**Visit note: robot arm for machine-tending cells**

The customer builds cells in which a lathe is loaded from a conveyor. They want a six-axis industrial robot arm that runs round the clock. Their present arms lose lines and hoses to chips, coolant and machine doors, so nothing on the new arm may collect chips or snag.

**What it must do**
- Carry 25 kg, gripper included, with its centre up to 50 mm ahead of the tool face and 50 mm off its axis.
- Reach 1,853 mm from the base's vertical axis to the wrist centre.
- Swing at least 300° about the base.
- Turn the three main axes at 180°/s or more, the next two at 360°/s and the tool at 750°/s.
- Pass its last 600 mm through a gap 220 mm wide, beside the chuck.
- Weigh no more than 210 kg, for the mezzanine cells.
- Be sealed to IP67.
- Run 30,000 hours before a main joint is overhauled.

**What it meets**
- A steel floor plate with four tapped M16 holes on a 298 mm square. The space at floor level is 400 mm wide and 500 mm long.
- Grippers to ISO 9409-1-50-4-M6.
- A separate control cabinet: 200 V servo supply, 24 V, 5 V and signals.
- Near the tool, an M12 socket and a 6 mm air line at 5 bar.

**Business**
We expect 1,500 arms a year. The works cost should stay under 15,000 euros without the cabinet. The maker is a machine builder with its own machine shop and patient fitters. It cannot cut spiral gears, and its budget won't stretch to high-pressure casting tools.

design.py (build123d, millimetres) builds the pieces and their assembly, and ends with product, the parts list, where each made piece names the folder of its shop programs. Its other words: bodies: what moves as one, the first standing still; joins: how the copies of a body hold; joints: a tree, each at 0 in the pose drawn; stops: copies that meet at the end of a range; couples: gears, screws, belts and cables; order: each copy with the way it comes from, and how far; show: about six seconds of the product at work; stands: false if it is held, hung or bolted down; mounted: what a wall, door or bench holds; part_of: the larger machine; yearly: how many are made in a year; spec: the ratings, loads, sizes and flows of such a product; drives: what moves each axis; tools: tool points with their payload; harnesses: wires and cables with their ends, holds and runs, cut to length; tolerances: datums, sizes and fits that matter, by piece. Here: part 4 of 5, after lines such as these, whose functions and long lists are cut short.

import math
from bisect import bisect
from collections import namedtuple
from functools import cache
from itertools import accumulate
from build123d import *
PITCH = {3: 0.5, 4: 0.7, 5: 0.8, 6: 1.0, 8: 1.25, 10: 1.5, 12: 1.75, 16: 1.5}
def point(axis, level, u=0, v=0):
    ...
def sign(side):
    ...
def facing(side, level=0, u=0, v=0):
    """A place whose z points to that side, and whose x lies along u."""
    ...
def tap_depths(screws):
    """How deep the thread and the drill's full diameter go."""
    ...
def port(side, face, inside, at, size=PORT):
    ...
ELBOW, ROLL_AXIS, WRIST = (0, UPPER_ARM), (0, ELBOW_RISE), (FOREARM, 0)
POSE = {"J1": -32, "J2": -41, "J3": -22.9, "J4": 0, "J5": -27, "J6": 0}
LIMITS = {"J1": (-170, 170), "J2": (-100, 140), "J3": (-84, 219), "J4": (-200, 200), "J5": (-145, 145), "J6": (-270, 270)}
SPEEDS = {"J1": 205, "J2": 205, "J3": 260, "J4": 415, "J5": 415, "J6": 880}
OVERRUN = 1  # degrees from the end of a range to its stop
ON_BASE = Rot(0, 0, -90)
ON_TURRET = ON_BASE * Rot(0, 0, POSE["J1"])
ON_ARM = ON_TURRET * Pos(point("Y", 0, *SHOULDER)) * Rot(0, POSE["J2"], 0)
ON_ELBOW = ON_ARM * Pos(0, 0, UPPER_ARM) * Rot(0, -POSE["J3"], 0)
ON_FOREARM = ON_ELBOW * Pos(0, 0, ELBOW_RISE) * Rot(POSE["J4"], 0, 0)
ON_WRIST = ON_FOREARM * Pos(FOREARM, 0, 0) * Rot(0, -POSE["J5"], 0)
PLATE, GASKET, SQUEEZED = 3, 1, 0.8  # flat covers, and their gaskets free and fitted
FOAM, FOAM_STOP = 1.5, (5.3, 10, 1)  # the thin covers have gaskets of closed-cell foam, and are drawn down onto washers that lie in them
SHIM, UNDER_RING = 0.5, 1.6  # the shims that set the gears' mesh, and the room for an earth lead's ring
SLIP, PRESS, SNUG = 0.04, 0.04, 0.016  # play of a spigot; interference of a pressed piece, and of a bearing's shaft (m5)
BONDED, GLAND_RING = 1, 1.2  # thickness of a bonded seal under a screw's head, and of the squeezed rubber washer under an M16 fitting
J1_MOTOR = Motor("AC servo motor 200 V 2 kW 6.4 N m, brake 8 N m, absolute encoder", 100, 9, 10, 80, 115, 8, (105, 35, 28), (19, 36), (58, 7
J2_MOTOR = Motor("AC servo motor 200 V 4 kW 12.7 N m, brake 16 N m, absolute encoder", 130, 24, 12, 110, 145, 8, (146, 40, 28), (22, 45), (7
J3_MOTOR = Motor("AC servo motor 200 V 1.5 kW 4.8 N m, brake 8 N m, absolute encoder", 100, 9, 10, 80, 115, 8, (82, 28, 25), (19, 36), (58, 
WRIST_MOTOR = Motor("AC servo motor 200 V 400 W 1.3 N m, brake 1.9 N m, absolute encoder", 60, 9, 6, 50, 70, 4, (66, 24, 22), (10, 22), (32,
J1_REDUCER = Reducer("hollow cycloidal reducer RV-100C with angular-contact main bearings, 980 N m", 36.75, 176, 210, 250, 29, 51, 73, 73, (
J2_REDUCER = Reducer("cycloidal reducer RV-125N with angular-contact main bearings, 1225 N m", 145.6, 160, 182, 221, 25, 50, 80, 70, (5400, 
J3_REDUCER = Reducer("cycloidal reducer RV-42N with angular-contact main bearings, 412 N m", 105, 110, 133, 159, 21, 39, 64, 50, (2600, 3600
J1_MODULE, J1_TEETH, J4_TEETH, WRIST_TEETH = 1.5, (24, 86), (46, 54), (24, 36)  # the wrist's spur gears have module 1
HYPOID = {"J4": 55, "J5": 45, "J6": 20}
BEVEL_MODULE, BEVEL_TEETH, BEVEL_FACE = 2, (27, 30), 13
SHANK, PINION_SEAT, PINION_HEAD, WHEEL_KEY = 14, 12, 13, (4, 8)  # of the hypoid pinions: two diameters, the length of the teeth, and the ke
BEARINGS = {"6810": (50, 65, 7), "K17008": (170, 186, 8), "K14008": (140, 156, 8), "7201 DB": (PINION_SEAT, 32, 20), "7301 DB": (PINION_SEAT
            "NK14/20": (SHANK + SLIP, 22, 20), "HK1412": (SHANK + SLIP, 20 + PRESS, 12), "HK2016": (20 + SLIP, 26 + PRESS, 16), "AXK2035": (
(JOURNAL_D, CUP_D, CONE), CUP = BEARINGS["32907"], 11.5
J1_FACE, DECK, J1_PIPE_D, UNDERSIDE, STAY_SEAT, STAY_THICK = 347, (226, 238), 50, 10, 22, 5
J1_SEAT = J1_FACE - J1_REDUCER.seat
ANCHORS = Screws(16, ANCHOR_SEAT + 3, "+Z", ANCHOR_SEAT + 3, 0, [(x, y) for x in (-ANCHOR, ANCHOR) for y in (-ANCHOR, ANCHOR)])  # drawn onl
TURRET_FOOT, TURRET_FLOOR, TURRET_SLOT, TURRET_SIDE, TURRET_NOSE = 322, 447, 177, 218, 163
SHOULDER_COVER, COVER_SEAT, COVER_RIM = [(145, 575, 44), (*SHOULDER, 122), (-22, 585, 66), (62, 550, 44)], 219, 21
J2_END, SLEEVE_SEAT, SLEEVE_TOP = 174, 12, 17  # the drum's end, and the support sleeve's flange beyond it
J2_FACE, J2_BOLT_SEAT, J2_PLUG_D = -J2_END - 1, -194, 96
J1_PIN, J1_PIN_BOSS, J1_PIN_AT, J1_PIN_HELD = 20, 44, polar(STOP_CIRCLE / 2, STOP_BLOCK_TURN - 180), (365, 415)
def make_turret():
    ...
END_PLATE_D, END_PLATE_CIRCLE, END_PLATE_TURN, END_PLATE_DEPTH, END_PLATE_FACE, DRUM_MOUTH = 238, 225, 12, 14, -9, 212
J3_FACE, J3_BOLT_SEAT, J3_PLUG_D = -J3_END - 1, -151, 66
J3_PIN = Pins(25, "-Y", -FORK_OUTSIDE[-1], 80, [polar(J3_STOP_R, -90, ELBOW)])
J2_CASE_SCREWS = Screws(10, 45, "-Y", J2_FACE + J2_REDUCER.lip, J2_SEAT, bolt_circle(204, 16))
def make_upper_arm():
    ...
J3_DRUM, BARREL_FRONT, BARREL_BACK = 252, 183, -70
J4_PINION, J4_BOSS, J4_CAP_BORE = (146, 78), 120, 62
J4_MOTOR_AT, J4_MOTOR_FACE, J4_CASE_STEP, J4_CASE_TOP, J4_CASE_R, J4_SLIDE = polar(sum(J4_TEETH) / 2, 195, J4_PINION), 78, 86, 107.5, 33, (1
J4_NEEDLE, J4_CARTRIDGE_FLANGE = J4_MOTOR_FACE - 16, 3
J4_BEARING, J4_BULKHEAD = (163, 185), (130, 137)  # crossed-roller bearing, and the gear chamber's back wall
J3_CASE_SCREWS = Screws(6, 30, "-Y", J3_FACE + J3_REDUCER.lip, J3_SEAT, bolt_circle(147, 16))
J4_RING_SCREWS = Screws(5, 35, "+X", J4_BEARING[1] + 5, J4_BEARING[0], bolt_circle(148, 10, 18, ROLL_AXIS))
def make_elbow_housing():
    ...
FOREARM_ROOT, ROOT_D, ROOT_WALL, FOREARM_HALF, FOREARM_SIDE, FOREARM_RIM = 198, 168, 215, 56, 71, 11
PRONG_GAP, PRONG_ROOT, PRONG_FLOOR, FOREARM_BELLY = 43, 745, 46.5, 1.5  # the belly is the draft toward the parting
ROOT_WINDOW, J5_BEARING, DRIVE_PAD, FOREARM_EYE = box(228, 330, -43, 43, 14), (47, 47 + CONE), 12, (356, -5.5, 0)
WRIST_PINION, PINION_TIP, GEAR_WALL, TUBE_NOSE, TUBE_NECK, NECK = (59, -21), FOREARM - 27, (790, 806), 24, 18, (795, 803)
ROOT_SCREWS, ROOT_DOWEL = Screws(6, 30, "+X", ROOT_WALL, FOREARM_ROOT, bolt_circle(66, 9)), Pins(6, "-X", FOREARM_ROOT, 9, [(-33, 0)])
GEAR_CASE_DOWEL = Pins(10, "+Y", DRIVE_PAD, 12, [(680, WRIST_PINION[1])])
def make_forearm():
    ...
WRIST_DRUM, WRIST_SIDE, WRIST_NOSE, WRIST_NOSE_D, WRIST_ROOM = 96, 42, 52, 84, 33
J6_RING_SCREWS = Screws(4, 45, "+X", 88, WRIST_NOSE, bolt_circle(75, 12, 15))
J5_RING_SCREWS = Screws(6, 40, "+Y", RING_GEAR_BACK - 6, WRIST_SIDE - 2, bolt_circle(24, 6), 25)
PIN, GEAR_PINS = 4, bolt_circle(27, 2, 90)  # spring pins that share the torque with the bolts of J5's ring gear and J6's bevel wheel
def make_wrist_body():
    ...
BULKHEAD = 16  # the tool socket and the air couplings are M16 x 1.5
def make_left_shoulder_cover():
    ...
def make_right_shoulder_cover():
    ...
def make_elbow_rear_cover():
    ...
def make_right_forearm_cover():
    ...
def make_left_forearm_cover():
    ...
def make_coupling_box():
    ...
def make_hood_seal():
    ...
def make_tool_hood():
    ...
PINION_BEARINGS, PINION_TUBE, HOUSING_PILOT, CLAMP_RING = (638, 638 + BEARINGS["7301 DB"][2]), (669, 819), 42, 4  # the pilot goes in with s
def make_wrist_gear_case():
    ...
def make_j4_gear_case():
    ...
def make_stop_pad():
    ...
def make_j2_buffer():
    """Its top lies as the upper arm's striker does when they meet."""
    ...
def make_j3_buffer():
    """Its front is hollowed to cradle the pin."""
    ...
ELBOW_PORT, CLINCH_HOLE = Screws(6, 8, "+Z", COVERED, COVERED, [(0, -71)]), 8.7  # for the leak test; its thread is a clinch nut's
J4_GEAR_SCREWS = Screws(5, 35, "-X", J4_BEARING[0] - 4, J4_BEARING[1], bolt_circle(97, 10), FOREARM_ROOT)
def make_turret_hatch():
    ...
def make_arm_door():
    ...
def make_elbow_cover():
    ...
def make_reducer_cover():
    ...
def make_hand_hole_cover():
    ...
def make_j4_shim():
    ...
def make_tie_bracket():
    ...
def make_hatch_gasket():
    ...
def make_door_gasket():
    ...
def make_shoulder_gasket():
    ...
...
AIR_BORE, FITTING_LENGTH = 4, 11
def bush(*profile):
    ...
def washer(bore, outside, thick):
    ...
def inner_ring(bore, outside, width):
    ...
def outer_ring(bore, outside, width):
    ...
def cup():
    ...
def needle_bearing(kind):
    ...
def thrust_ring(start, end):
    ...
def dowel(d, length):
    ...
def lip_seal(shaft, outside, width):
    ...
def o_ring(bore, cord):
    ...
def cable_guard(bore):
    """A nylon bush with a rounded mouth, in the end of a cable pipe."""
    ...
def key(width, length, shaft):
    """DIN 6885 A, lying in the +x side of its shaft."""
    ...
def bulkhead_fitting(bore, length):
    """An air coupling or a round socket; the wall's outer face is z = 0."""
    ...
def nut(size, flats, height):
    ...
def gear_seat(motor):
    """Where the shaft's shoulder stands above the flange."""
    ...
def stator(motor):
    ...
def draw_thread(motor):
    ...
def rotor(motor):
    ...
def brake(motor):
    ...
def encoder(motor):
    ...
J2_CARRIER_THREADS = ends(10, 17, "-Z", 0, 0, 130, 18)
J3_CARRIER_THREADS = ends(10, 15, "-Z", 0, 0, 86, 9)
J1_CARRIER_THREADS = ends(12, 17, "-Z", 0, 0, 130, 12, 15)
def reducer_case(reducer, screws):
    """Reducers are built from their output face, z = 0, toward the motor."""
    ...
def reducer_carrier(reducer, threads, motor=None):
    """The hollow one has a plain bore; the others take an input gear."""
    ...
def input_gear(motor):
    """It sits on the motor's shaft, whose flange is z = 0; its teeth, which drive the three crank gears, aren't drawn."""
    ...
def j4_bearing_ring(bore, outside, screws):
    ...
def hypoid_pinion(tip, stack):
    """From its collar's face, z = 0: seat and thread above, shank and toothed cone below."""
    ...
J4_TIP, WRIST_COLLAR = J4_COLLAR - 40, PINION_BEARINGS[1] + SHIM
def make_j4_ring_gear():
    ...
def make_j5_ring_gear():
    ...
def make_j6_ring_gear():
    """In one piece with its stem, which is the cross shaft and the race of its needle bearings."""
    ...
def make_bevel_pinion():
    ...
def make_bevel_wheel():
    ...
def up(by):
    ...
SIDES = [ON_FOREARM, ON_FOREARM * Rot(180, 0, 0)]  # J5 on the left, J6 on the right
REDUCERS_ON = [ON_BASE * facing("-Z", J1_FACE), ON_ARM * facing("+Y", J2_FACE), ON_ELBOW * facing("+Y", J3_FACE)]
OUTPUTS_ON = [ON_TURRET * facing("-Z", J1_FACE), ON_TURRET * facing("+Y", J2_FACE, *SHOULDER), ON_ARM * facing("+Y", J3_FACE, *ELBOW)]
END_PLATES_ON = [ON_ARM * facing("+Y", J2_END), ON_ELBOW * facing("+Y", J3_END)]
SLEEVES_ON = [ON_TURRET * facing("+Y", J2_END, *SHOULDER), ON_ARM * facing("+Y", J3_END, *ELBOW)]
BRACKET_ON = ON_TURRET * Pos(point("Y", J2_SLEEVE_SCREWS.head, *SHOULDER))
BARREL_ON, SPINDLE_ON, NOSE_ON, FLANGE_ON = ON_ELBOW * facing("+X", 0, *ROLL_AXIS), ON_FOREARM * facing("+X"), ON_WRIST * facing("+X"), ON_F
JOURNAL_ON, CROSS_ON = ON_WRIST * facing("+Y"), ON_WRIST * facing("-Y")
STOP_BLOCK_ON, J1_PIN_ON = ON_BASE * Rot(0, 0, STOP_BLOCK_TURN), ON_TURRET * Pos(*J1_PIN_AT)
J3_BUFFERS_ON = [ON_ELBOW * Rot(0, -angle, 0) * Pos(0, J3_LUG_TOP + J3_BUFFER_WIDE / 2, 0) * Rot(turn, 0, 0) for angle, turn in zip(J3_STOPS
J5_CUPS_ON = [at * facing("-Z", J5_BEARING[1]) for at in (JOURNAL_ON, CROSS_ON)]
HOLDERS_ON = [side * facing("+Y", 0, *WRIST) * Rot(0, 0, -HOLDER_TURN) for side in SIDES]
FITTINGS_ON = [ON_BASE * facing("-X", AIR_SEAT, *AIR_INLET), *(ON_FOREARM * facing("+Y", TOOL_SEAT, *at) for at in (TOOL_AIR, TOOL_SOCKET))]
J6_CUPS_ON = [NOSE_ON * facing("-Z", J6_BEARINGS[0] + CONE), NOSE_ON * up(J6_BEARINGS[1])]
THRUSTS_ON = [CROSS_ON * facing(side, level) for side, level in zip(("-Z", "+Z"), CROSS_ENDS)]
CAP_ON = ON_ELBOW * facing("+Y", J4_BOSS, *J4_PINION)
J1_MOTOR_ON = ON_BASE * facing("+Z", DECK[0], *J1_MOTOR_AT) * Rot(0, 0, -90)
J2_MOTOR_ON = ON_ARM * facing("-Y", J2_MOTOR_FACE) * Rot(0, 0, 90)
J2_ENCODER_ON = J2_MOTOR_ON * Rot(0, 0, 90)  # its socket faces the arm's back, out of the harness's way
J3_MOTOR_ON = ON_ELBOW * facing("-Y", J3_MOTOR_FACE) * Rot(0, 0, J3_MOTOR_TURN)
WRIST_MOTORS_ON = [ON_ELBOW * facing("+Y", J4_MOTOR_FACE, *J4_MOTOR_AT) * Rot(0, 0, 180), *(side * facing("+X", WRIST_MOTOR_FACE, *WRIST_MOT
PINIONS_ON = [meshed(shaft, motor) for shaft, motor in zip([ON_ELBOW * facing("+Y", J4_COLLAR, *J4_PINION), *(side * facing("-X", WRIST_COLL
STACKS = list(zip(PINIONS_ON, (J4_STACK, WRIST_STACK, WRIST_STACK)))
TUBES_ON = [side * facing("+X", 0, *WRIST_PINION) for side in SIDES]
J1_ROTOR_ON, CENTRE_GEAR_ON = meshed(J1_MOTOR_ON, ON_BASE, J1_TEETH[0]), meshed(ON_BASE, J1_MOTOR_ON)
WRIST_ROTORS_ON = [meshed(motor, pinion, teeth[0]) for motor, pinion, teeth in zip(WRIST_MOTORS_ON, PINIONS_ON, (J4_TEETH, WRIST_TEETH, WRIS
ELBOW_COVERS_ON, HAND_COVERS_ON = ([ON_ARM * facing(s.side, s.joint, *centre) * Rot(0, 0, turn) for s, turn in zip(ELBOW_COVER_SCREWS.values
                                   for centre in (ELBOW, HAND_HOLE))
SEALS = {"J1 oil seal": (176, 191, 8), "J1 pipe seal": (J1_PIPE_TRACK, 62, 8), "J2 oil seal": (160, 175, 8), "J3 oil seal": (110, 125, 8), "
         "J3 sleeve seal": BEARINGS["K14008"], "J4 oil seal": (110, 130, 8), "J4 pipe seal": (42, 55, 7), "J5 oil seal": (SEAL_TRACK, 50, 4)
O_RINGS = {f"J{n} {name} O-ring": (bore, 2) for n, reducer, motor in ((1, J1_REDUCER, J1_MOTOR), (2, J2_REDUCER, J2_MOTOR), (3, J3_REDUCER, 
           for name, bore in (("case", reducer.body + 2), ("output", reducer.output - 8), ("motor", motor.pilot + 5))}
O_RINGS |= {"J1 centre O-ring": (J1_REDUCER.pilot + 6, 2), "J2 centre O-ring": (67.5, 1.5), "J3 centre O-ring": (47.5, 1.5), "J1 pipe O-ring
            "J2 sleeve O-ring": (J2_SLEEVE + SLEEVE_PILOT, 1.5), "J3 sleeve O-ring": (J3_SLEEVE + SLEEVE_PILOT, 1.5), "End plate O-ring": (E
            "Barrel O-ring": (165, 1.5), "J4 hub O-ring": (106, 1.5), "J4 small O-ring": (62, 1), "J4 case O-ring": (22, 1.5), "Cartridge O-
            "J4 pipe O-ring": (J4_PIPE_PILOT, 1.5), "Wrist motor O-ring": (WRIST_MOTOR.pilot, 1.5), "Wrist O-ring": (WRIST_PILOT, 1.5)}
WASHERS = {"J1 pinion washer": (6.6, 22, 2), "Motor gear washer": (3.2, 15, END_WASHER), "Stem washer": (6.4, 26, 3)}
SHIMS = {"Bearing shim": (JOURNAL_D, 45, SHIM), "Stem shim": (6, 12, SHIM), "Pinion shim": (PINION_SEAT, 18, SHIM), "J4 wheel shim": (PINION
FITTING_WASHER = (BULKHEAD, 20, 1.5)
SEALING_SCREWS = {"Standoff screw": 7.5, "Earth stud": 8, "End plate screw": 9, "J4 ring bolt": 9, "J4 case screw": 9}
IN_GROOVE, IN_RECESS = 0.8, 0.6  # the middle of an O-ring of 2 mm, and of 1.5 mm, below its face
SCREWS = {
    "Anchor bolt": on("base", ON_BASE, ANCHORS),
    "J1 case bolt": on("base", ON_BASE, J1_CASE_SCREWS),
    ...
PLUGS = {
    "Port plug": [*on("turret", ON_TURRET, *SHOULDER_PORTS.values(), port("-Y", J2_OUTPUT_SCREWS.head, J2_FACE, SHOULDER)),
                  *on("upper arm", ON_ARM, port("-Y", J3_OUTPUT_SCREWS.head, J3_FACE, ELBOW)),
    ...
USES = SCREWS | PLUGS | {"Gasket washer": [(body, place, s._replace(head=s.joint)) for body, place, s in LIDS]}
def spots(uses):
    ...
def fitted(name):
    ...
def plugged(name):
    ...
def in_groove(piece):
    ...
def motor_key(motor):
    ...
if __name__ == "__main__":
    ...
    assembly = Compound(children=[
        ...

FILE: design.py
        OUTPUTS_ON[0] * reducer_carrier(J1_REDUCER, J1_CARRIER_THREADS),  # J1 reducer output-1
        REDUCERS_ON[0] * up(7) * lip_seal(*SEALS["J1 oil seal"]),  # J1 oil seal-1
        REDUCERS_ON[0] * up(J1_REDUCER.seat - IN_GROOVE) * o_ring(*O_RINGS["J1 case O-ring"]),  # J1 case O-ring-1
        OUTPUTS_ON[0] * up(IN_GROOVE) * o_ring(*O_RINGS["J1 output O-ring"]),  # J1 output O-ring-1
        OUTPUTS_ON[0] * up(0.7) * o_ring(*O_RINGS["J1 centre O-ring"]),  # J1 centre O-ring-1
        J1_MOTOR_ON * up(-IN_GROOVE) * o_ring(*O_RINGS["J1 motor O-ring"]),  # J1 motor O-ring-1
        J1_MOTOR_ON * stator(J1_MOTOR),  # J1 motor stator-1
        J1_ROTOR_ON * rotor(J1_MOTOR),  # J1 motor rotor-1
        J1_MOTOR_ON * brake(J1_MOTOR),  # J1 motor brake-1
        J1_MOTOR_ON * encoder(J1_MOTOR),  # J1 motor encoder-1
        J1_ROTOR_ON * motor_key(J1_MOTOR),  # J1 key-1
        J1_ROTOR_ON * up(gear_seat(J1_MOTOR)) * make_j1_pinion(),  # J1 pinion-1
        J1_ROTOR_ON * up(J1_MOTOR.shaft[1] + 0.5) * washer(*WASHERS["J1 pinion washer"]),  # J1 pinion washer-1

        ON_TURRET * make_turret(),  # Turret-1
        ON_TURRET * make_j1_bolt_ring(),  # J1 bolt ring-1
        ON_TURRET * facing("-Z", J1_FACE + SEALS["J1 pipe seal"][2]) * lip_seal(*SEALS["J1 pipe seal"]),  # J1 pipe seal-1
        ON_TURRET * make_hatch_gasket(),  # Hatch gasket-1
        ON_TURRET * make_turret_hatch(),  # Turret hatch-1
        ON_TURRET * make_stop_pad(),  # Stop pad-1
        ON_TURRET * make_j2_buffer(),  # J2 buffer-1
        J1_PIN_ON * make_j1_stop_pin(),  # J1 stop pin-1
        J1_PIN_ON * up(TURRET_FOOT + 1) * washer(J1_PIN, J1_PIN + 3.5, 18),  # J1 buffer-1
        *[ON_TURRET * Pos(0, y, 0) * make_shoulder_gasket() for y in (0, -2 * COVER_SEAT - GASKET)],  # Shoulder gasket
        ON_TURRET * make_left_shoulder_cover(),  # Left shoulder cover-1
        ON_TURRET * make_right_shoulder_cover(),  # Right shoulder cover-1

        OUTPUTS_ON[1] * up(-J2_FACE) * make_j2_centring_plug(),  # J2 centring plug-1
        J2_MOTOR_ON * input_gear(J2_MOTOR),  # J2 reducer input-1
        REDUCERS_ON[1] * reducer_case(J2_REDUCER, J2_CASE_SCREWS),  # J2 reducer case-1
        OUTPUTS_ON[1] * reducer_carrier(J2_REDUCER, J2_CARRIER_THREADS, J2_MOTOR),  # J2 reducer output-1
        REDUCERS_ON[1] * up(7) * lip_seal(*SEALS["J2 oil seal"]),  # J2 oil seal-1
        REDUCERS_ON[1] * up(J2_REDUCER.seat - IN_GROOVE) * o_ring(*O_RINGS["J2 case O-ring"]),  # J2 case O-ring-1
        OUTPUTS_ON[1] * up(IN_GROOVE) * o_ring(*O_RINGS["J2 output O-ring"]),  # J2 output O-ring-1
        OUTPUTS_ON[1] * up(-J2_FACE) * in_groove("J2 centring plug") * o_ring(*O_RINGS["J2 centre O-ring"]),  # J2 centre O-ring-1
        J2_MOTOR_ON * up(-IN_GROOVE) * o_ring(*O_RINGS["J2 motor O-ring"]),  # J2 motor O-ring-1
        J2_MOTOR_ON * stator(J2_MOTOR),  # J2 motor stator-1
        J2_MOTOR_ON * rotor(J2_MOTOR),  # J2 motor rotor-1
        J2_MOTOR_ON * brake(J2_MOTOR),  # J2 motor brake-1
        J2_ENCODER_ON * encoder(J2_MOTOR),  # J2 motor encoder-1
        J2_MOTOR_ON * motor_key(J2_MOTOR),  # J2 key-1
        END_PLATES_ON[0] * make_j2_end_plate(),  # J2 end plate-1
        END_PLATES_ON[0] * up(SUPPORT_BEARING) * outer_ring(*BEARINGS["K17008"]),  # J2 support bearing outer-1
        END_PLATES_ON[0] * up(SUPPORT_BEARING) * inner_ring(*BEARINGS["K17008"]),  # J2 support bearing inner-1
        END_PLATES_ON[0] * Rot(180, 0, 0) * lip_seal(*SEALS["J2 sleeve seal"]),  # J2 sleeve seal-1

        SLEEVES_ON[0] * make_j2_sleeve(),  # J2 sleeve-1
        SLEEVES_ON[0] * up(SLEEVE_SEAT - IN_RECESS) * o_ring(*O_RINGS["J2 sleeve O-ring"]),  # J2 sleeve O-ring-1
        *[at * up(IN_RECESS - END_PLATE_DEPTH) * o_ring(*O_RINGS["End plate O-ring"]) for at in END_PLATES_ON],  # End plate O-ring
        BRACKET_ON * make_tie_bracket(),  # Tie bracket-1

        ON_ARM * make_upper_arm(),  # Upper arm-1
        ON_ARM * facing("-Y", J3_PIN.level, *J3_PIN.points[0]) * make_j3_stop_pin(),  # J3 stop pin-1
        ON_ARM * make_door_gasket(),  # Door gasket-1
        ON_ARM * make_arm_door(),  # Arm door-1
        ELBOW_COVERS_ON[0] * make_elbow_gasket(),  # Elbow gasket-1
        ELBOW_COVERS_ON[0] * make_elbow_cover(),  # Elbow cover-1
        ELBOW_COVERS_ON[1] * make_reducer_gasket(),  # Reducer gasket-1
        ELBOW_COVERS_ON[1] * make_reducer_cover(),  # Reducer cover-1
        ELBOW_COVERS_ON[0] * facing("-Z", FOAM_STOP[2], *ELBOW_PORT.points[0]) * bush((6, -0.9), (CLINCH_HOLE, -0.9), (CLINCH_HOLE, 0), (11, 0), (11, 4), (6, 4)),  # Clinch nut-1
        *[at * make_hand_hole_gasket() for at in HAND_COVERS_ON],  # Hand hole gasket
        *[at * make_hand_hole_cover() for at in HAND_COVERS_ON],  # Hand hole cover

        OUTPUTS_ON[2] * up(-J3_FACE) * make_j3_centring_plug(),  # J3 centring plug-1
        J3_MOTOR_ON * input_gear(J3_MOTOR),  # J3 reducer input-1
        REDUCERS_ON[2] * reducer_case(J3_REDUCER, J3_CASE_SCREWS),  # J3 reducer case-1
        OUTPUTS_ON[2] * reducer_carrier(J3_REDUCER, J3_CARRIER_THREADS, J3_MOTOR),  # J3 reducer output-1
        REDUCERS_ON[2] * up(7) * lip_seal(*SEALS["J3 oil seal"]),  # J3 oil seal-1
        REDUCERS_ON[2] * up(J3_REDUCER.seat - IN_GROOVE) * o_ring(*O_RINGS["J3 case O-ring"]),  # J3 case O-ring-1
        OUTPUTS_ON[2] * up(IN_GROOVE) * o_ring(*O_RINGS["J3 output O-ring"]),  # J3 output O-ring-1
        OUTPUTS_ON[2] * up(-J3_FACE) * in_groove("J3 centring plug") * o_ring(*O_RINGS["J3 centre O-ring"]),  # J3 centre O-ring-1
        J3_MOTOR_ON * up(-IN_GROOVE) * o_ring(*O_RINGS["J3 motor O-ring"]),  # J3 motor O-ring-1
        J3_MOTOR_ON * stator(J3_MOTOR),  # J3 motor stator-1
        J3_MOTOR_ON * rotor(J3_MOTOR),  # J3 motor rotor-1
        J3_MOTOR_ON * brake(J3_MOTOR),  # J3 motor brake-1
        J3_MOTOR_ON * encoder(J3_MOTOR),  # J3 motor encoder-1
        J3_MOTOR_ON * motor_key(J3_MOTOR),  # J3 key-1
        END_PLATES_ON[1] * make_j3_end_plate(),  # J3 end plate-1
        END_PLATES_ON[1] * up(SUPPORT_BEARING) * outer_ring(*BEARINGS["K14008"]),  # J3 support bearing outer-1
        END_PLATES_ON[1] * up(SUPPORT_BEARING) * inner_ring(*BEARINGS["K14008"]),  # J3 support bearing inner-1
        END_PLATES_ON[1] * Rot(180, 0, 0) * lip_seal(*SEALS["J3 sleeve seal"]),  # J3 sleeve seal-1
        SLEEVES_ON[1] * make_j3_sleeve(),  # J3 sleeve-1
        SLEEVES_ON[1] * up(SLEEVE_SEAT - IN_RECESS) * o_ring(*O_RINGS["J3 sleeve O-ring"]),  # J3 sleeve O-ring-1

        ON_ELBOW * make_elbow_housing(),  # Elbow housing-1
        *[at * make_j3_buffer() for at in J3_BUFFERS_ON],  # J3 buffer
        ON_ELBOW * make_rear_gasket(),  # Rear gasket-1
        ON_ELBOW * make_elbow_rear_cover(),  # Elbow rear cover-1
        ON_ELBOW * make_j4_gear_case(),  # J4 gear case-1
        ON_ELBOW * facing("+Y", J4_MOTOR_FACE + IN_RECESS, *J4_PINION) * o_ring(*O_RINGS["J4 case O-ring"]),  # J4 case O-ring-1
        ON_ELBOW * facing("+Y", J4_NEEDLE, *J4_PINION) * needle_bearing("NK14/20"),  # J4 needle bearing-1
        WRIST_ROTORS_ON[0] * up(gear_seat(WRIST_MOTOR)) * make_j4_motor_gear(),  # J4 motor gear-1
        PINIONS_ON[0] * make_j4_wheel(),  # J4 wheel-1
        PINIONS_ON[0] * up(J4_STACK.spacer) * washer(*SHIMS["J4 wheel shim"]),  # J4 wheel shim-1
        PINIONS_ON[0] * hypoid_pinion(J4_TIP, J4_STACK),  # J4 hypoid pinion-1
        CAP_ON * up(J4_CUP) * inner_ring(*BEARINGS["7201 DB"]),  # J4 pinion bearing inner-1
        CAP_ON * up(J4_CUP) * outer_ring(*BEARINGS["7201 DB"]),  # J4 pinion bearing outer-1
        CAP_ON * make_j4_cartridge(),  # J4 cartridge-1
        CAP_ON * in_groove("J4 cartridge") * o_ring(*O_RINGS["Cartridge O-ring"]),  # Cartridge O-ring-1
        CAP_ON * up(-SHIM) * washer(*SHIMS["Cap shim"]),  # Cap shim-1
        CAP_ON * up(J4_CARTRIDGE_FLANGE - IN_RECESS) * o_ring(*O_RINGS["Cap O-ring"]),  # Cap O-ring-1
        CAP_ON * make_j4_pinion_cap(),  # J4 pinion cap-1
        SPINDLE_ON * make_j4_ring_gear(),  # J4 ring gear-1
        SPINDLE_ON * j4_bearing_ring(80, 120, J4_GEAR_SCREWS),  # J4 bearing inner-1
        BARREL_ON * j4_bearing_ring(120.1, 165, about_z(J4_RING_SCREWS, ROLL_AXIS)),  # J4 bearing outer-1
        SPINDLE_ON * make_j4_hub(),  # J4 hub-1
        SPINDLE_ON * make_j4_cable_pipe(),  # J4 cable pipe-1
        *[SPINDLE_ON * at * cable_guard(37) for at in (facing("-Z", J4_PIPE_END), up(FOREARM_ROOT + 6))],  # J4 cable bush
        SPINDLE_ON * make_j4_shim(),  # J4 shim-1
        SPINDLE_ON * up(FOREARM_ROOT - IN_RECESS) * o_ring(*O_RINGS["J4 hub O-ring"]),  # J4 hub O-ring-1
        SPINDLE_ON * up(J4_PIPE_SCREWS.joint + IN_RECESS) * o_ring(*O_RINGS["J4 pipe O-ring"]),  # J4 pipe O-ring-1
        CAP_ON * up(-0.4) * o_ring(*O_RINGS["J4 small O-ring"]),  # J4 small O-ring-1
        BARREL_ON * up(BARREL_FRONT + 0.4 - IN_RECESS) * o_ring(*O_RINGS["Barrel O-ring"]),  # Barrel O-ring-1
        BARREL_ON * make_j4_seal_ring(),  # J4 seal ring-1
        BARREL_ON * facing("-Z", FOREARM_ROOT - 3) * lip_seal(*SEALS["J4 oil seal"]),  # J4 oil seal-1
        BARREL_ON * up(J4_BULKHEAD[1] - 7) * lip_seal(*SEALS["J4 pipe seal"]),  # J4 pipe seal-1

        *[at * stator(WRIST_MOTOR) for at in WRIST_MOTORS_ON],  # Wrist motor stator
        *[at * rotor(WRIST_MOTOR) for at in WRIST_ROTORS_ON],  # Wrist motor rotor
        *[at * brake(WRIST_MOTOR) for at in WRIST_MOTORS_ON],  # Wrist motor brake
        *[at * encoder(WRIST_MOTOR) for at in WRIST_MOTORS_ON],  # Wrist motor encoder
        *[at * motor_key(WRIST_MOTOR) for at in WRIST_ROTORS_ON],  # Motor gear key
        *[at * up(WRIST_MOTOR.shaft[1] + 0.5) * washer(*WASHERS["Motor gear washer"]) for at in WRIST_ROTORS_ON],  # Motor gear washer
        *[at * up(IN_RECESS) * o_ring(*O_RINGS["Wrist motor O-ring"]) for at in WRIST_MOTORS_ON],  # Wrist motor O-ring
        *[at * up(stack.shim) * washer(*SHIMS["Pinion shim"]) for at, stack in STACKS],  # Pinion shim
        *[at * up(stack.wheel + 0.3) * key(*WHEEL_KEY, PINION_SEAT) for at, stack in STACKS],  # Wheel key
        *[at * up(stack.nut) * nut(*PINION_NUT) for at, stack in STACKS],  # Pinion nut

        ON_FOREARM * make_forearm(),  # Forearm-1
        ON_FOREARM * facing("+X", FOREARM_ROOT - 8, *ROOT_DOWEL.points[0]) * dowel(ROOT_DOWEL.d, 16),  # Forearm dowel-1
        *[side * facing("+Y", 0, *GEAR_CASE_DOWEL.points[0]) * dowel(GEAR_CASE_DOWEL.d, 24) for side in SIDES],  # Gear case dowel
        *[side * make_wrist_gear_case() for side in SIDES],  # Wrist gear case
        *[at * up(gear_seat(WRIST_MOTOR)) * make_wrist_motor_gear() for at in WRIST_ROTORS_ON[1:]],  # Wrist motor gear
        *[at * up(WRIST_STACK.wheel) * make_wrist_wheel() for at in PINIONS_ON[1:]],  # Wrist wheel
        *[at * make_pinion_spacer() for at in PINIONS_ON[1:]],  # Pinion spacer
        *[at * up(WRIST_STACK.spacer) * make_clamp_ring() for at in PINIONS_ON[1:]],  # Clamp ring
        *[at * up(WRIST_STACK.bearings) * inner_ring(*BEARINGS["7301 DB"]) for at in PINIONS_ON[1:]],  # Pinion bearing inner
        *[at * up(WRIST_STACK.bearings) * outer_ring(*BEARINGS["7301 DB"]) for at in PINIONS_ON[1:]],  # Pinion bearing outer
        *[at * make_pinion_housing() for at in TUBES_ON],  # Pinion housing
        *[at * make_pinion_tube() for at in TUBES_ON],  # Pinion tube
        *[at * Rot(0, 0, turn) * make_tube_grommet() for turn in (180, 0) for at in TUBES_ON],  # Tube grommet
        *[at * facing("-Z", PINION_TUBE[1]) * needle_bearing("HK1412") for at in TUBES_ON],  # Needle bearing
        PINIONS_ON[1] * hypoid_pinion(PINION_TIP - WRIST_COLLAR, WRIST_STACK),  # J5 hypoid pinion-1
        PINIONS_ON[2] * hypoid_pinion(PINION_TIP - WRIST_COLLAR, WRIST_STACK),  # J6 hypoid pinion-1
        *[side * make_forearm_gasket() for side in SIDES],  # Forearm gasket
        SIDES[0] * make_left_forearm_cover(),  # Left forearm cover-1
        SIDES[1] * make_right_forearm_cover(),  # Right forearm cover-1
        ON_FOREARM * make_well_gasket(),  # Well gasket-1
        ON_FOREARM * make_coupling_box(),  # Coupling box-1
        FITTINGS_ON[2] * bulkhead_fitting(10, FITTING_LENGTH),  # Tool socket-1
        ON_FOREARM * make_tool_hood(),  # Tool hood-1
        ON_FOREARM * make_hood_seal(),  # Hood seal-1

        ON_WRIST * make_wrist_body(),  # Wrist body-1
        *[at * up(PRONG_GAP) * lip_seal(*SEALS["J5 oil seal"]) for at in (JOURNAL_ON, CROSS_ON)],  # J5 oil seal
        *[at * make_j5_cup_holder() for at in HOLDERS_ON],  # J5 cup holder
        *[at * cup() for at in J5_CUPS_ON],  # J5 bearing outer
        *[at * inner_ring(*BEARINGS["32907"]) for at in J5_CUPS_ON],  # J5 bearing inner
        *[at * up(CONE) * washer(*SHIMS["Bearing shim"]) for at in (J5_CUPS_ON[0], *J6_CUPS_ON)],  # Bearing shim
        JOURNAL_ON * make_j5_journal(),  # J5 journal-1
        JOURNAL_ON * make_j5_ring_gear(),  # J5 ring gear-1
        *[JOURNAL_ON * Pos(*spot, J5_RING_SCREWS.head - 40) * washer(2.4, PIN + PRESS, 40) for spot in GEAR_PINS],  # J5 pin
        CROSS_ON * make_hollow_journal(),  # Hollow journal-1
        CROSS_ON * make_seal_sleeve(),  # Seal sleeve-1
        CROSS_ON * make_journal_nut(),  # Journal nut-1
        *[at * facing("-Z", -0.5) * needle_bearing("HK2016") for at in THRUSTS_ON],  # Stem needle bearing
        *[at * thrust_ring(0, 1) for at in THRUSTS_ON],  # Stem thrust bearing outer
        *[at * thrust_ring(1.05, THRUST) for at in THRUSTS_ON],  # Stem thrust bearing inner
        CROSS_ON * make_j6_ring_gear(),  # J6 ring gear-1
        CROSS_ON * make_bevel_pinion(),  # Bevel pinion-1
        CROSS_ON * up(STEM_END - SHIM) * washer(*SHIMS["Stem shim"]),  # Stem shim-1
        CROSS_ON * up(STEM_SCREW.head) * washer(*WASHERS["Stem washer"]),  # Stem washer-1
        NOSE_ON * up(WRIST_NOSE - IN_RECESS) * o_ring(*O_RINGS["Wrist O-ring"]),  # Wrist O-ring-1
        NOSE_ON * make_wrist_ring(),  # Wrist ring-1
        *[at * cup() for at in J6_CUPS_ON],  # J6 bearing outer
        *[at * inner_ring(*BEARINGS["32907"]) for at in J6_CUPS_ON],  # J6 bearing inner
        NOSE_ON * facing("-Z", J6_RING_SCREWS.head) * lip_seal(*SEALS["J6 oil seal"]),  # J6 oil seal-1
        FLANGE_ON * make_bevel_wheel(),  # Bevel wheel-1
        *[FLANGE_ON * Pos(*spot, BEVEL_WEB) * washer(2.4, PIN + PRESS, 20) for spot in GEAR_PINS],  # J6 pin
        FLANGE_ON * make_tool_flange(),  # Tool flange-1

        *plugged("Port plug"),  # Port plug
        *plugged("Wrist plug"),  # Wrist plug
        *plugged("J1 outlet plug"),  # J1 outlet plug
        *plugged("Lug plug"),  # Lug plug
        *[at * washer(*FOAM_STOP) for at in spots(USES["Gasket washer"])],  # Gasket washer
        *fitted("Anchor bolt"),  # Anchor bolt
        *fitted("J1 case bolt"),  # J1 case bolt
        *fitted("Pipe screw"),  # Pipe screw
        *fitted("Sun gear screw"),  # Sun gear screw
        *fitted("Motor bolt"),  # Motor bolt
        *fitted("J1 draw screw"),  # J1 draw screw
        *fitted("Base screw"),  # Base screw
        *fitted("Socket screw"),  # Socket screw
        *fitted("Earth stud"),  # Earth stud
        *fitted("Standoff screw"),  # Standoff screw
        *fitted("Board screw"),  # Board screw
        *fitted("J1 output bolt"),  # J1 output bolt
        *fitted("Stop block screw"),  # Stop block screw
        *fitted("Earth screw"),  # Earth screw
        *fitted("Hatch screw"),  # Hatch screw
        *fitted("Shoulder cover screw"),  # Shoulder cover screw
        *fitted("J2 output bolt"),  # J2 output bolt
        *fitted("J2 case bolt"),  # J2 case bolt
        *fitted("J2 motor bolt"),  # J2 motor bolt
        *fitted("J2 draw screw"),  # J2 draw screw
        *fitted("End plate screw"),  # End plate screw
        *fitted("Sleeve screw"),  # Sleeve screw
        *fitted("Bracket screw"),  # Bracket screw
        *fitted("Arm cover screw"),  # Arm cover screw
        *fitted("Seal bolt"),  # Seal bolt
        *fitted("J3 output bolt"),  # J3 output bolt
        *fitted("J3 case bolt"),  # J3 case bolt
        *fitted("J3 draw screw"),  # J3 draw screw
        *fitted("Wrist motor screw"),  # Wrist motor screw
        *fitted("Motor gear screw"),  # Motor gear screw
        *fitted("J4 case screw"),  # J4 case screw
        *fitted("Pinion cap screw"),  # Pinion cap screw
        *fitted("J4 bearing bolt"),  # J4 bearing bolt
        *fitted("J4 ring bolt"),  # J4 ring bolt
        *fitted("Rear cover screw"),  # Rear cover screw
        *fitted("Forearm bolt"),  # Forearm bolt
        *fitted("Pinion housing screw"),  # Pinion housing screw
        *fitted("Gear case screw"),  # Gear case screw
        *fitted("Cup holder screw"),  # Cup holder screw
        *fitted("Nose cover screw"),  # Nose cover screw
        *fitted("Heel cover screw"),  # Heel cover screw
        *fitted("Hood screw"),  # Hood screw
        *fitted("Coupling box screw"),  # Coupling box screw
        *fitted("J5 gear bolt"),  # J5 gear bolt
        *fitted("Wrist ring bolt"),  # Wrist ring bolt
        *fitted("Stem screw"),  # Stem screw
        *fitted("Bevel wheel bolt"),  # Bevel wheel bolt
    ])


# ---------------------------------------------------------------- bill of materials
YELLOW, GREY, BLACK = "#f7c600 paint", "#34373b paint", "blackened steel"
# The aluminium castings come from the foundry heat-treated to T6, which is no step of their own here
MADE = [
    ("aluminium A356", GREY, ["Base"]),
    ("aluminium A356", YELLOW, ["Turret", "Upper arm", "Elbow housing", "Forearm", "Wrist body", "Left shoulder cover", "Right shoulder cover", "Elbow rear cover",
                                "Left forearm cover", "Right forearm cover"]),
    ("aluminium 5052-H32", YELLOW, ["Turret hatch", "Arm door", "Elbow cover", "Reducer cover", "Hand hole cover"]),
    ("aluminium 6061-T6", YELLOW, ["Tool hood", "J4 seal ring"]),
    ("aluminium 6061-T6", "aluminium", ["J4 gear case", "Wrist gear case", "Coupling box"]),
    ("aluminium 6061-T6", "black paint", ["J4 pinion cap"]),
    ("mild steel S235", GREY, ["Connector panel"]),
    ("mild steel S235", "zinc steel", ["Bottom plate", "Cable stay", "Tie bracket"]),
    ("mild steel S235", "steel", ["J4 shim"]),
    ("steel C45", "zinc steel", ["J2 end plate", "J3 end plate"]),
    ("steel C45", "nickel", ["J2 sleeve", "J3 sleeve", "J4 hub"]),
    ("steel C45", BLACK, ["J1 cable pipe", "J2 centring plug", "J3 centring plug", "J5 cup holder", "J4 cable pipe", "J4 cartridge", "Pinion spacer",
                          "Pinion housing", "Pinion tube", "Clamp ring", "Wrist ring", "J1 stop block", "J1 bolt ring"]),
    ("alloy steel 42CrMo4", BLACK, ["Hollow journal", "Journal nut", "Tool flange", "J1 stop pin", "J3 stop pin"]),
    ("alloy steel 42CrMo4", "nickel", ["J5 journal", "Seal sleeve"]),
    ("case-hardening steel 16MnCr5", "steel", list(GEARS)),
    ("rubber NBR", "black rubber", ["Panel gasket", "Shoulder gasket", "Rear gasket", "Forearm gasket", "Well gasket", "Stop pad", "J2 buffer", "Tube grommet", "Hood seal"]),
    ("rubber", "black rubber", ["J3 buffer"]),  # polyurethane rubber of 95 Shore A
    ("foam", "black rubber", ["Bottom gasket", "Hatch gasket", "Door gasket", "Elbow gasket", "Reducer gasket", "Hand hole gasket"]),
    ("FR4", "green plastic", ["Encoder board"]),
]


def bought(name, grams, finish="steel", material="steel", threads=()):
    return {"bought": name, "grams": grams, "material": material, "finish": finish, **({"threads": threads} if threads else {})}


def female(*sets):
    return [{"male": False, "d": s.size, "pitch": PITCH[s.size], "from": list(point(s.side, s.joint, *p)),
             "to": list(point(s.side, s.joint - sign(s.side) * tap_depths(s)[0], *p))} for s in sets for p in s.points]


def male(d, start, end, pitch=None):
    return [{"male": True, "d": d, "pitch": pitch or PITCH[d], "from": [0, 0, start], "to": [0, 0, end]}]


MOTOR_PARTS = {"stator": "black paint", "rotor": "steel", "brake": "black paint", "encoder": "#c8161d plastic"}


def motor_pieces(name, motor):
    return {f"{name} motor {part}": bought(motor.name, grams, finish, threads=female(draw_thread(motor)) if part == "rotor" else ())
            for (part, finish), grams in zip(MOTOR_PARTS.items(), motor.grams)}


def reducer_pieces(name, reducer, output, input_=()):
    threads = {"case": (), "output": female(output), "input": female(*input_)}
    return {f"{name} reducer {part}": bought(reducer.name, grams, threads=holes_) for (part, holes_), grams in zip(threads.items(), reducer.grams)}


def bearing_pieces(name, kind, grams):
    return {f"{name} inner": bought(kind, 0.35 * grams), f"{name} outer": bought(kind, 0.65 * grams)}


def hypoid_pieces(axis, stack, pinion, ring_, *screws):
    name = f"hypoid reducer gear set {HYPOID[axis]}:1, case-hardened and lapped"
    return {f"{axis} hypoid pinion": bought(name, pinion, threads=male(PINION_SEAT, stack.nut - 1.5, stack.nut + PINION_NUT[2] + 0.5, 1)),
            f"{axis} ring gear": bought(name, ring_, threads=female(*screws))}


# Cap screws are class 12.9. All but these go in with medium thread lock, which also seals the threads that come through a wall.
DRY = ("Earth stud", "Earth screw", "Board screw")


def screw_piece(name, size, length):
    lock = " thread lock" * (name not in DRY)
    if name in SEALING_SCREWS:
        return bought(f"socket head sealing screw M{size}x{length}{lock}, with captive bonded seal", round(0.0055 * size ** 2 * (length + 2.5 * size), 1), BLACK, threads=male(size, -BONDED, -length))
    return {"bought": f"ISO4762 M{size}x{length}{lock}", "finish": BLACK}


PIECES = {
    **{name: {"folder": name.lower().replace(" ", "_"), "material": material, "finish": finish} for material, finish, names in MADE for name in names},
    **{name: screw_piece(name, uses[0][2].size, uses[0][2].length) for name, uses in SCREWS.items()},
    **{name: bought("radial shaft seal NBR {} x {} x {}".format(*size), round(size[1] * 0.4), "black rubber", "rubber NBR") for name, size in SEALS.items()},
    **{name: {"bought": f"ORING {bore}x{cord}"} for name, (bore, cord) in O_RINGS.items()},
    **{name: bought("shim ring {} x {} x {}".format(*size), round(0.0062 * (size[1] ** 2 - size[0] ** 2) * size[2], 1)) for name, size in SHIMS.items()},
    **{name: bought("large plain washer {} x {} x {}".format(*size), round(0.0058 * size[1] ** 2 * size[2], 1)) for name, size in WASHERS.items()},
    **{name: bought("parallel key DIN 6885 A {0} x {0} x {1}".format(*size), round(0.0075 * size[0] ** 2 * size[1], 1)) for name, size in (
        ("J1 key", J1_MOTOR.key), ("J2 key", J2_MOTOR.key), ("J3 key", J3_MOTOR.key), ("Motor gear key", WRIST_MOTOR.key), ("Wheel key", WHEEL_KEY))},
    "J5 pin": bought("slotted pin ISO 8752 4 x 40", 2.4), "J6 pin": bought("slotted pin ISO 8752 4 x 20", 1.2),
    "Forearm dowel": {"bought": "ISO2338 6x16"}, "Gear case dowel": {"bought": "ISO2338 10x24"}, "Gasket washer": {"bought": "ISO7089 M5"},
    "Fitting seal": bought("flat sealing washer NBR {} x {} x {}".format(*FITTING_WASHER), 0.2, "black rubber", "rubber NBR"),
    **motor_pieces("J1", J1_MOTOR), **motor_pieces("J2", J2_MOTOR), **motor_pieces("J3", J3_MOTOR), **motor_pieces("Wrist", WRIST_MOTOR),
    **reducer_pieces("J1", J1_REDUCER, J1_CARRIER_THREADS, [SUN_SCREWS]), **reducer_pieces("J2", J2_REDUCER, J2_CARRIER_THREADS), **reducer_pieces("J3", J3_REDUCER, J3_CARRIER_THREADS),
    **hypoid_pieces("J4", J4_STACK, 90, 560), **hypoid_pieces("J5", WRIST_STACK, 250, 300), **hypoid_pieces("J6", WRIST_STACK, 250, 380, STEM_SCREW),
    **{name: bought("spiral bevel gearbox set, module {}, {}:{}, case-hardened and lapped".format(BEVEL_MODULE, *BEVEL_TEETH), grams) for name, grams in (("Bevel pinion", 130), ("Bevel wheel", 190))},
    **bearing_pieces("Centre bearing", "ball bearing 6810 50 x 65 x 7", 52),
    **bearing_pieces("J2 support bearing", "thin-section ball bearing K17008 170 x 186 x 8", 200),
    **bearing_pieces("J3 support bearing", "thin-section ball bearing K14008 140 x 156 x 8", 165),
    **bearing_pieces("J4 bearing", "crossed-roller bearing RU124 80 x 165 x 22", 2600),
    # J5's pinion pushes with 2.2 kN at rated torque and 5.7 kN at peak, J4's with 1.0 and 3.3 kN; a row has C = 10.6 and 7.6 kN
    **bearing_pieces("Pinion bearing", "angular-contact bearing pair 7301 B DB 12 x 37 x 24", 120), **bearing_pieces("J4 pinion bearing", "angular-contact bearing pair 7201 B DB 12 x 32 x 20", 74),
    **bearing_pieces("J5 bearing", "taper roller bearing 32907 35 x 55 x 14", 120), **bearing_pieces("J6 bearing", "taper roller bearing 32907 35 x 55 x 14", 120),
    **bearing_pieces("Stem thrust bearing", "needle thrust bearing AXK2035 with washer 20 x 35 x 3", 10),  # the washers' picked thickness sets both meshes
    "Needle bearing": bought("drawn-cup needle bearing HK1412 14 x 20 x 12", 11), "Stem needle bearing": bought("drawn-cup needle bearing HK2016 20 x 26 x 16", 19),
    "J4 needle bearing": bought("needle bearing NK14/20 14 x 22 x 20", 26),
    "Pinion nut": {"bought": "ISO4035 M12x1 thread lock"},
    "Clinch nut": {"bought": "CLINCH M6"}, "Earth nut": {"bought": "ISO4032 M4"}, "Anchor washer": {"bought": "ISO7089 M16", "finish": BLACK},
    "Anchor bolt": {**bought("anchor bolt M16, class 12.9, drawn down to the floor plate", 120, BLACK, threads=male(ANCHORS.size, 0, -ANCHORS.length, 2)),
                    "hosted": True},  # an M16 x 60, whose last 22 mm go into the floor plate of the user's cell
    "Coupling nut": bought("lock nut M16 x 1.5", 4, "nickel", "brass", female(port("+Z", 4, 0, (0, 0), BULKHEAD))),
    **{name: bought(f"flanged screw plug M{size} with sealing ring", size - 2, BLACK, threads=male(size, 0, -size)) for name in PLUGS for size in [PLUGS[name][0][2].size]},
    **{name: bought(f"nylon cable bush for a {bore} mm bore", 4, "black plastic", "PA6") for name, bore in (("J1 cable bush", 44), ("J4 cable bush", 37))},
    "J1 buffer": bought("NBR tube 20 x 23.5, cut 18 long", 3, "black rubber", "rubber NBR"),
    "Signal socket": bought("heavy-duty panel socket 6B with gasket, 24 crimp contacts, 250 V 10 A, IP67", 130, "grey paint", "aluminium"),
    "Power socket": bought("heavy-duty panel socket 16B with gasket, 40 crimp contacts and earth, 500 V 16 A, IP67", 230, "grey paint", "aluminium"),
    "Tool socket": bought("M12 panel socket, 8 poles, 30 V 2 A, M16 x 1.5, IP67", 18, "nickel", "brass", male(BULKHEAD, 0, -FITTING_LENGTH)),

    "Air coupling": bought("bulkhead push-in coupling for 6 mm hose, M16 x 1.5", 22, "nickel", "brass", male(BULKHEAD, 0, -FITTING_LENGTH)),
    "Standoff": bought("hexagon spacer M3 x 10, tapped through", 2, "brass", "brass", female(port("+Z", 10, 0, (0, 0), 3))),
    **{name: bought("sealed panel holder for four C cells, 6 V, with leads", grams, "black plastic", "PA6") for name, grams in (("Battery case", 80), ("Battery lid", 25))},
    "Cell": bought("alkaline cell LR14 (C) 1.5 V", 68),
}
PIECES["Hollow journal"]["threads"] = male(JOURNAL_D, J5_BEARING[1] - 1.5, CROSS_ENDS[1], JOURNAL_THREAD[1])
PIECES["Journal nut"]["threads"] = [{**male(JOURNAL_D, J5_BEARING[1], CROSS_ENDS[1], JOURNAL_THREAD[1])[0], "male": False}]

# ---------------------------------------------------------------- bodies and joins
COUNT = {
    **dict.fromkeys(["Air coupling", "Shoulder gasket", "End plate O-ring", "J3 buffer", "J4 cable bush", "J5 pin", "J6 pin", "Clamp ring",
                     "J5 cup holder", "Hand hole gasket", "Hand hole cover", "Wrist gear case", "Gear case dowel", "Pinion housing", "Pinion tube",
                     "Needle bearing", "Stem needle bearing", "Forearm gasket", "J5 oil seal",
                     *(f"{name} bearing {part}" for name in ("Pinion", "J5", "J6", "Stem thrust") for part in ("inner", "outer"))], 2),
    **dict.fromkeys(["Anchor washer", "Cell", "Standoff", "Tube grommet"], 4),
}


def copies(*names):
    """A piece's name stands for all its copies."""
    return [copy for name in names for copy in ([f"{name}-{k + 1}" for k in range(COUNT.get(name, 1))] if name in PIECES else [name])]


def uses_of(name):
    """Body, place, set and copies of each use of a screw, plug or washer."""
    uses = USES[name]
    starts = [0, *accumulate(len(s.points) for _, _, s in uses)]
    return [(*use, [f"{name}-{k + 1}" for k in range(start, end)]) for use, start, end in zip(uses, starts, starts[1:])]


def housing(name, n=1):
    return [f"{name} motor {part}-{n}" for part in ("stator", "brake", "encoder")]


def main_drive(axis):
    return [*housing(axis), f"{axis} reducer case", f"{axis} oil seal", f"{axis} case O-ring", f"{axis} motor O-ring"]


def drum_end(axis, n):
    return [f"End plate O-ring-{n}", *(f"{axis} {name}" for name in ("end plate", "support bearing outer", "sleeve seal"))]


def cheeks(axis):
    return [f"{axis} {name}" for name in ("reducer output", "output O-ring", "centre O-ring", "centring plug", "sleeve", "sleeve O-ring", "support bearing inner")]


WRIST_GEARS = {"J4": ("J4 motor gear-1", "J4 wheel-1"), "J5": ("Wrist motor gear-1", "Wrist wheel-1"), "J6": ("Wrist motor gear-2", "Wrist wheel-2")}
MEMBERS = {
    "base": ["Base"],
    "turret": ["Turret", "J1 bolt ring", "J1 reducer output", "J1 output O-ring", "J1 centre O-ring", "J1 pipe seal", "Hatch gasket", "Turret hatch", "Stop pad", "Shoulder gasket", "Left shoulder cover",
               "Right shoulder cover", "J2 buffer", "J1 stop pin", "J1 buffer", "Tie bracket", *cheeks("J2")],
    "upper arm": ["Upper arm", *main_drive("J2"), *drum_end("J2", 1), *cheeks("J3"), "J3 stop pin", "Clinch nut",
                  "Door gasket", "Arm door", "Elbow gasket", "Elbow cover", "Reducer gasket", "Reducer cover", "Hand hole gasket", "Hand hole cover"],
    "elbow": ["Elbow housing", *main_drive("J3"), *drum_end("J3", 2), "J3 buffer", "Rear gasket", "Elbow rear cover", *housing("Wrist"), "Wrist motor O-ring-1", "J4 gear case", "J4 case O-ring",
              "J4 needle bearing", "J4 cartridge", "Cartridge O-ring", "J4 pinion bearing outer", "Cap shim", "Cap O-ring", "J4 pinion cap",
              "J4 bearing outer", "J4 seal ring", "J4 oil seal", "J4 pipe seal", "Barrel O-ring", "J4 small O-ring"],
    "forearm": ["Forearm", "Forearm dowel", "J4 hub", "J4 ring gear", "J4 bearing inner", "J4 cable pipe", *housing("Wrist", 2), *housing("Wrist", 3), "Wrist motor O-ring-2", "Wrist motor O-ring-3",
                "Wrist gear case", "Gear case dowel", "Pinion housing", "Pinion tube", "Tube grommet", "Needle bearing", "Pinion bearing outer", "Clamp ring",
                "J5 bearing outer", "J5 oil seal", "Forearm gasket", "Left forearm cover", "Right forearm cover", "Well gasket", "Coupling box", "Tool socket", "Air coupling-2",
                "Fitting seal-2", "Fitting seal-3", "J5 cup holder", "Tool hood", "Hood seal", "J4 shim", "J4 cable bush", "J4 hub O-ring", "J4 pipe O-ring"],
    "wrist": ["Wrist body", "J5 bearing inner", "J5 journal", "J5 ring gear", "Bearing shim-1", "J5 pin", "Hollow journal", "Seal sleeve", "Journal nut", "Stem needle bearing",
              "Stem thrust bearing outer", "Wrist ring", "J6 bearing outer", "J6 oil seal", "Wrist O-ring"],
    "flange": ["Tool flange", "J6 bearing inner", "Bevel wheel", "J6 pin", "Bearing shim-2", "Bearing shim-3"],
    "J1 centre gear": ["J1 centre gear", "J1 reducer input", "Centre bearing outer"],
    "J1 rotor": ["J1 motor rotor", "J1 key", "J1 pinion", "J1 pinion washer"],
    **{f"{axis} rotor": [f"{axis} motor rotor", f"{axis} key", f"{axis} reducer input"] for axis in ("J2", "J3")},
    **{f"{axis} rotor": [f"Wrist motor rotor-{n}", f"Motor gear key-{n}", f"Motor gear washer-{n}", gears[0]] for n, (axis, gears) in enumerate(WRIST_GEARS.items(), 1)},
    **{f"{axis} pinion": [f"{axis} hypoid pinion", f"Pinion shim-{n}", f"Wheel key-{n}", f"Pinion nut-{n}", gears[1],
                          *([f"Pinion bearing inner-{n - 1}", f"Pinion spacer-{n - 1}"] if n > 1 else ["J4 pinion bearing inner", "J4 wheel shim"])]
       for n, (axis, gears) in enumerate(WRIST_GEARS.items(), 1)},
    "J6 cross shaft": ["J6 ring gear", "Stem thrust bearing inner", "Bevel pinion", "Stem shim", "Stem washer"],
}
BODIES = {body: copies(*names) + [copy for name in USES for use in uses_of(name) if use[0] == body for copy in use[3]] for body, names in MEMBERS.items()}
# Lip seals are drawn at their catalogue sizes, without the few tenths by which their rubber is oversize
PRESSED = [
    ("Centre bearing inner-1", "J1 cable pipe-1"), ("J1 pipe seal-1", "Turret-1"), ("J1 stop pin-1", "Turret-1"),
    *((f"J{n} oil seal-1", f"J{n} reducer case-1") for n in (1, 2, 3)), ("J4 oil seal-1", "J4 seal ring-1"), ("J4 pipe seal-1", "Elbow housing-1"), ("J6 oil seal-1", "Wrist ring-1"),
    *((f"J{n} {name}-1", f"J{n} end plate-1") for n in (2, 3) for name in ("support bearing outer", "sleeve seal")),
    *((f"J{n} support bearing inner-1", f"J{n} sleeve-1") for n in (2, 3)),  # a push fit, so that the ring floats and the sleeve can be drawn
    *(pair for n in (1, 2) for pair in (
        (f"Pinion tube-{n}", f"Pinion housing-{n}"), (f"Needle bearing-{n}", f"Pinion tube-{n}"), (f"J5 bearing outer-{n}", f"J5 cup holder-{n}"),
        (f"J5 oil seal-{n}", "Forearm-1"), (f"Gear case dowel-{n}", "Forearm-1"), (f"Stem needle bearing-{n}", "Hollow journal-1"),
        (f"J6 bearing outer-{n}", "Wrist ring-1"), (f"J6 bearing inner-{n}", "Tool flange-1"), (f"J6 pin-{n}", "Bevel wheel-1"), (f"J6 pin-{n}", "Tool flange-1"),
        *((f"J5 pin-{n}", f"{name}-1") for name in ("J5 ring gear", "J5 journal", "Wrist body")))),
    ("J5 bearing inner-1", "J5 journal-1"), ("J5 bearing inner-2", "Hollow journal-1"), ("Hollow journal-1", "Wrist body-1"),
    ("J4 needle bearing-1", "Elbow housing-1"), ("Forearm dowel-1", "J4 hub-1"), ("Clinch nut-1", "Elbow cover-1"),
]
# Metal goes into its bore with retaining compound, and the journal's nut onto its thread with high-strength thread lock; rubber and nylon are bonded.
GLUED = [("Hood seal-1", "Left forearm cover-1"), ("J1 cable bush-1", "J1 cable pipe-1"), ("J4 cable bush-1", "J4 cable pipe-1"), ("J4 cable bush-2", "J4 hub-1"),
         ("Centre bearing outer-1", "J1 centre gear-1"), ("J1 buffer-1", "J1 stop pin-1"), ("Stop pad-1", "Turret-1"), ("J2 buffer-1", "Turret-1"),
         ("J3 buffer-1", "Elbow housing-1"), ("J3 buffer-2", "Elbow housing-1"), ("J3 stop pin-1", "Upper arm-1"), ("Journal nut-1", "Hollow journal-1")]


# ---------------------------------------------------------------- joints and drives
def where(place, x=0, y=0, z=0):
    return [round(value, 4) for value in (place * Pos(x, y, z)).position]


def way(place, x=0, y=0, z=0):
    return [round(value, 7) for value in (place * Pos(x, y, z)).position - place.position]


def hinge(name, carrier, body, place):
    limits = {"range": [limit - POSE[name] for limit in LIMITS[name]]} if name in LIMITS else {}
    return {"name": name, "type": "hinge", "on": carrier, "moves": body, "at": where(place), "axis": way(place, z=1), **limits}


def shaft(name, carrier, place):
    return hinge(name, carrier, name, place)


def couple(follows, drive, ratio, between, unit=False):
    return {"follows": follows, "drive": drive, "ratio": ratio, "between": copies(*between), **({"unit": True} if unit else {})}


# J1, J2 and J3 have a buffered stop a degree past each end of their ranges; the controller alone keeps the wrist's axes within theirs
JOINTS = [
    hinge("J1", "base", "turret", ON_BASE * up(J1_SEAT)), hinge("J2", "turret", "upper arm", REDUCERS_ON[1] * up(J2_REDUCER.lip)),
    hinge("J3", "upper arm", "elbow", ON_ELBOW * facing("-Y", J3_CASE_SCREWS.head)), hinge("J4", "elbow", "forearm", BARREL_ON * up(sum(J4_BEARING) / 2)),
    hinge("J5", "forearm", "wrist", CROSS_ON), hinge("J6", "wrist", "flange", J6_CUPS_ON[1]),
    shaft("J1 centre gear", "base", ON_BASE * up(CENTRE_GEAR[0] + 3.5)), shaft("J1 rotor", "base", J1_MOTOR_ON), shaft("J2 rotor", "upper arm", J2_MOTOR_ON),
    shaft("J3 rotor", "elbow", J3_MOTOR_ON), shaft("J6 cross shaft", "wrist", CROSS_ON * up(WRIST_SIDE)),
    *(shaft(f"{axis} {name}", carrier, place) for name, places in (("pinion", PINIONS_ON), ("rotor", WRIST_MOTORS_ON))
      for axis, carrier, place in zip(WRIST_GEARS, ("elbow", "forearm", "forearm"), places)),
]
STOPS = [{"joint": axis, "at": limit + way * OVERRUN - POSE[axis], "between": copies(*pair)} for axis, pairs in (
    ("J1", [("J1 buffer", "J1 stop block")] * 2), ("J2", [("Upper arm", "J2 buffer"), ("Upper arm", "Stop pad")]), ("J3", [(f"J3 buffer-{n}", "J3 stop pin") for n in (1, 2)]))
    for limit, way, pair in zip(LIMITS[axis], (-1, 1), pairs)]
COUPLES = [
    couple("J1 centre gear", "J1", -J1_REDUCER.ratio, ["J1 reducer input", "J1 reducer output"], True),
    couple("J1 rotor", "J1 centre gear", -J1_TEETH[1] / J1_TEETH[0], ["J1 pinion", "J1 centre gear"]),
    couple("J2 rotor", "J2", -J2_REDUCER.ratio, ["J2 reducer input", "J2 reducer output"], True),
    couple("J3 rotor", "J3", J3_REDUCER.ratio, ["J3 reducer input", "J3 reducer output"], True),
    couple("J6 cross shaft", "J6", -BEVEL_TEETH[1] / BEVEL_TEETH[0], ["Bevel pinion", "Bevel wheel"], True),
    *(couple(f"{axis} pinion", drive, HYPOID[axis], [f"{axis} hypoid pinion", f"{axis} ring gear"], True) for axis, drive in zip(WRIST_GEARS, ("J4", "J5", "J6 cross shaft"))),
    couple("J4 rotor", "J4 pinion", -J4_TEETH[1] / J4_TEETH[0], WRIST_GEARS["J4"]),
    *(couple(f"{axis} rotor", f"{axis} pinion", WRIST_TEETH[1] / WRIST_TEETH[0], WRIST_GEARS[axis]) for axis in ("J5", "J6")),
]
# motor, copy, rated and peak N m: the motor's torque times the ratio, less the gearing's losses, and no more than the reducer bears
TORQUES = {"J1": ("J1", 1, 680, 2000), "J2": ("J2", 1, 1225, 3000), "J3": ("J3", 1, 410, 1020), "J4": ("Wrist", 1, 54, 170), "J5": ("Wrist", 2, 56, 150), "J6": ("Wrist", 3, 31, 80)}
DRIVES = [{"joint": axis, "by": [f"{motor} motor stator-{n}", f"{motor} motor rotor-{n}"], "rated": rated, "peak": peak, "speed": SPEEDS[axis], "brake": True,
           **({"with": "J5"} if axis == "J6" else {})} for axis, (motor, n, rated, peak) in TORQUES.items()]


# ---------------------------------------------------------------- order of assembly
def first(*names):
    return {"put": copies(*names)}


def put(place, side, travel, *steps):
    """One step for each name, or list of names, all from the same side."""
    return [{"put": copies(*([step] if isinstance(step, str) else step)), "from": way(place, *point(side, sign(side))), "travel": travel} for step in steps]


def led(place, names, *moves):
    return {"put": copies(*names), "path": [way(place, *move) for move in moves]}


def tighten(name, *uses, travel=150):
    return [step for k, (_, place, s, names) in enumerate(uses_of(name)) if k in uses or not uses for step in put(place, s.side, travel, names)]


def group(name, *steps):
    return {"group": name, "steps": list(steps)}


def bearing(name, n=1):
    return [f"{name} inner-{n}", f"{name} outer-{n}"]


def geared_motor(axis, place, *gear):
    return group(f"{axis} motor", first(*housing(axis), f"{axis} motor rotor"), *put(place, "+X", 90, f"{axis} key"),
                 *put(place, "+Z", 100, f"{axis} motor O-ring", *gear), *tighten(f"{axis} draw screw"))


def sealed_reducer(axis, place):
    return group(f"{axis} reducer", first(f"{axis} reducer case", f"{axis} reducer output"), *put(place, "-Z", 30, f"{axis} oil seal", f"{axis} output O-ring"), *put(place, "+Z", 50, f"{axis} case O-ring"))


def wrist_motor(axis):
    n = int(axis[1]) - 3
    place = WRIST_ROTORS_ON[n - 1]
    return [first(*housing("Wrist", n), f"Wrist motor rotor-{n}"), *put(place, "+X", 50, f"Motor gear key-{n}"),
            *put(place, "+Z", 30, WRIST_GEARS[axis][0], f"Motor gear washer-{n}"), *tighten("Motor gear screw", n - 1)]


def drum(axis, n, place):
    """Reducer from the right, end plate from the left."""
    return [sealed_reducer(axis, REDUCERS_ON[n]), *put(place, "-Y", 120, f"@{axis} reducer"), *tighten(f"{axis} case bolt"),
            group(f"{axis} end plate", first(f"{axis} end plate"), *put(place, "+Y", 30, bearing(f"{axis} support bearing"), f"{axis} sleeve seal"),
                  *put(place, "-Y", 30, f"End plate O-ring-{n}")),
            *put(place, "+Y", 80, f"@{axis} end plate"), *tighten("End plate screw", n - 1)]


def to_cheek(axis, n, place):
    """Plug and bolts from the right."""
    return [group(f"{axis} plug", first(f"{axis} centring plug"), *put(place, "+Y", 20, f"{axis} centre O-ring")),
            *put(place, "-Y", 90, f"@{axis} plug"), *tighten(f"{axis} output bolt"), *tighten("Port plug", n + 1)]


def through_cheek(axis, n, place, motor_on, *motor_bolts):
    """Motor and sleeve through the left cheek, as when a motor is changed."""
    return [geared_motor(axis, motor_on, f"{axis} reducer input"), *put(place, "+Y", 420, f"@{axis} motor"), *tighten(*motor_bolts, travel=340),
            *put(place, "+Y", 110, f"{axis} sleeve O-ring", f"{axis} sleeve"), *tighten("Sleeve screw", n - 1)]


def wrist_drive(axis, n):
    side, pinion = SIDES[n - 1], PINIONS_ON[n]
    return [group(f"{axis} drive", first(f"Pinion tube-{n}"), *put(side, "+X", 40, f"Needle bearing-{n}"), *put(side, "-X", 220, f"Pinion housing-{n}", f"{axis} hypoid pinion"),
                  *put(side, "-X", 60, f"Pinion shim-{n + 1}", bearing("Pinion bearing", n), f"Clamp ring-{n}", f"Pinion spacer-{n}"),
                  *put(pinion, "+X", 50, f"Wheel key-{n + 1}"), *put(side, "-X", 130, WRIST_GEARS[axis][1], f"Pinion nut-{n + 1}", f"Wrist gear case-{n}"),
                  *tighten("Pinion housing screw", n - 1, travel=220), group(f"{axis} motor", *wrist_motor(axis)), *put(side, "-X", 40, f"Wrist motor O-ring-{n + 1}", f"@{axis} motor"),
                  *tighten("Wrist motor screw", n)),
            *put(side, "+Y", 100, f"Gear case dowel-{n}", f"Tube grommet-{n}", f"@{axis} drive", f"Tube grommet-{n + 2}"), *tighten("Gear case screw", n - 1)]


def held_bearing(n):
    """The cup is pressed into its holder, and the cone onto its journal through the holder's bore."""
    side = SIDES[n - 1]
    return [group(f"J5 bearing {n}", first(f"J5 cup holder-{n}"), *put(side, "-Y", 30, bearing("J5 bearing", n))), *put(side, "+Y", 60, f"@J5 bearing {n}"), *tighten("Cup holder screw", n - 1)]
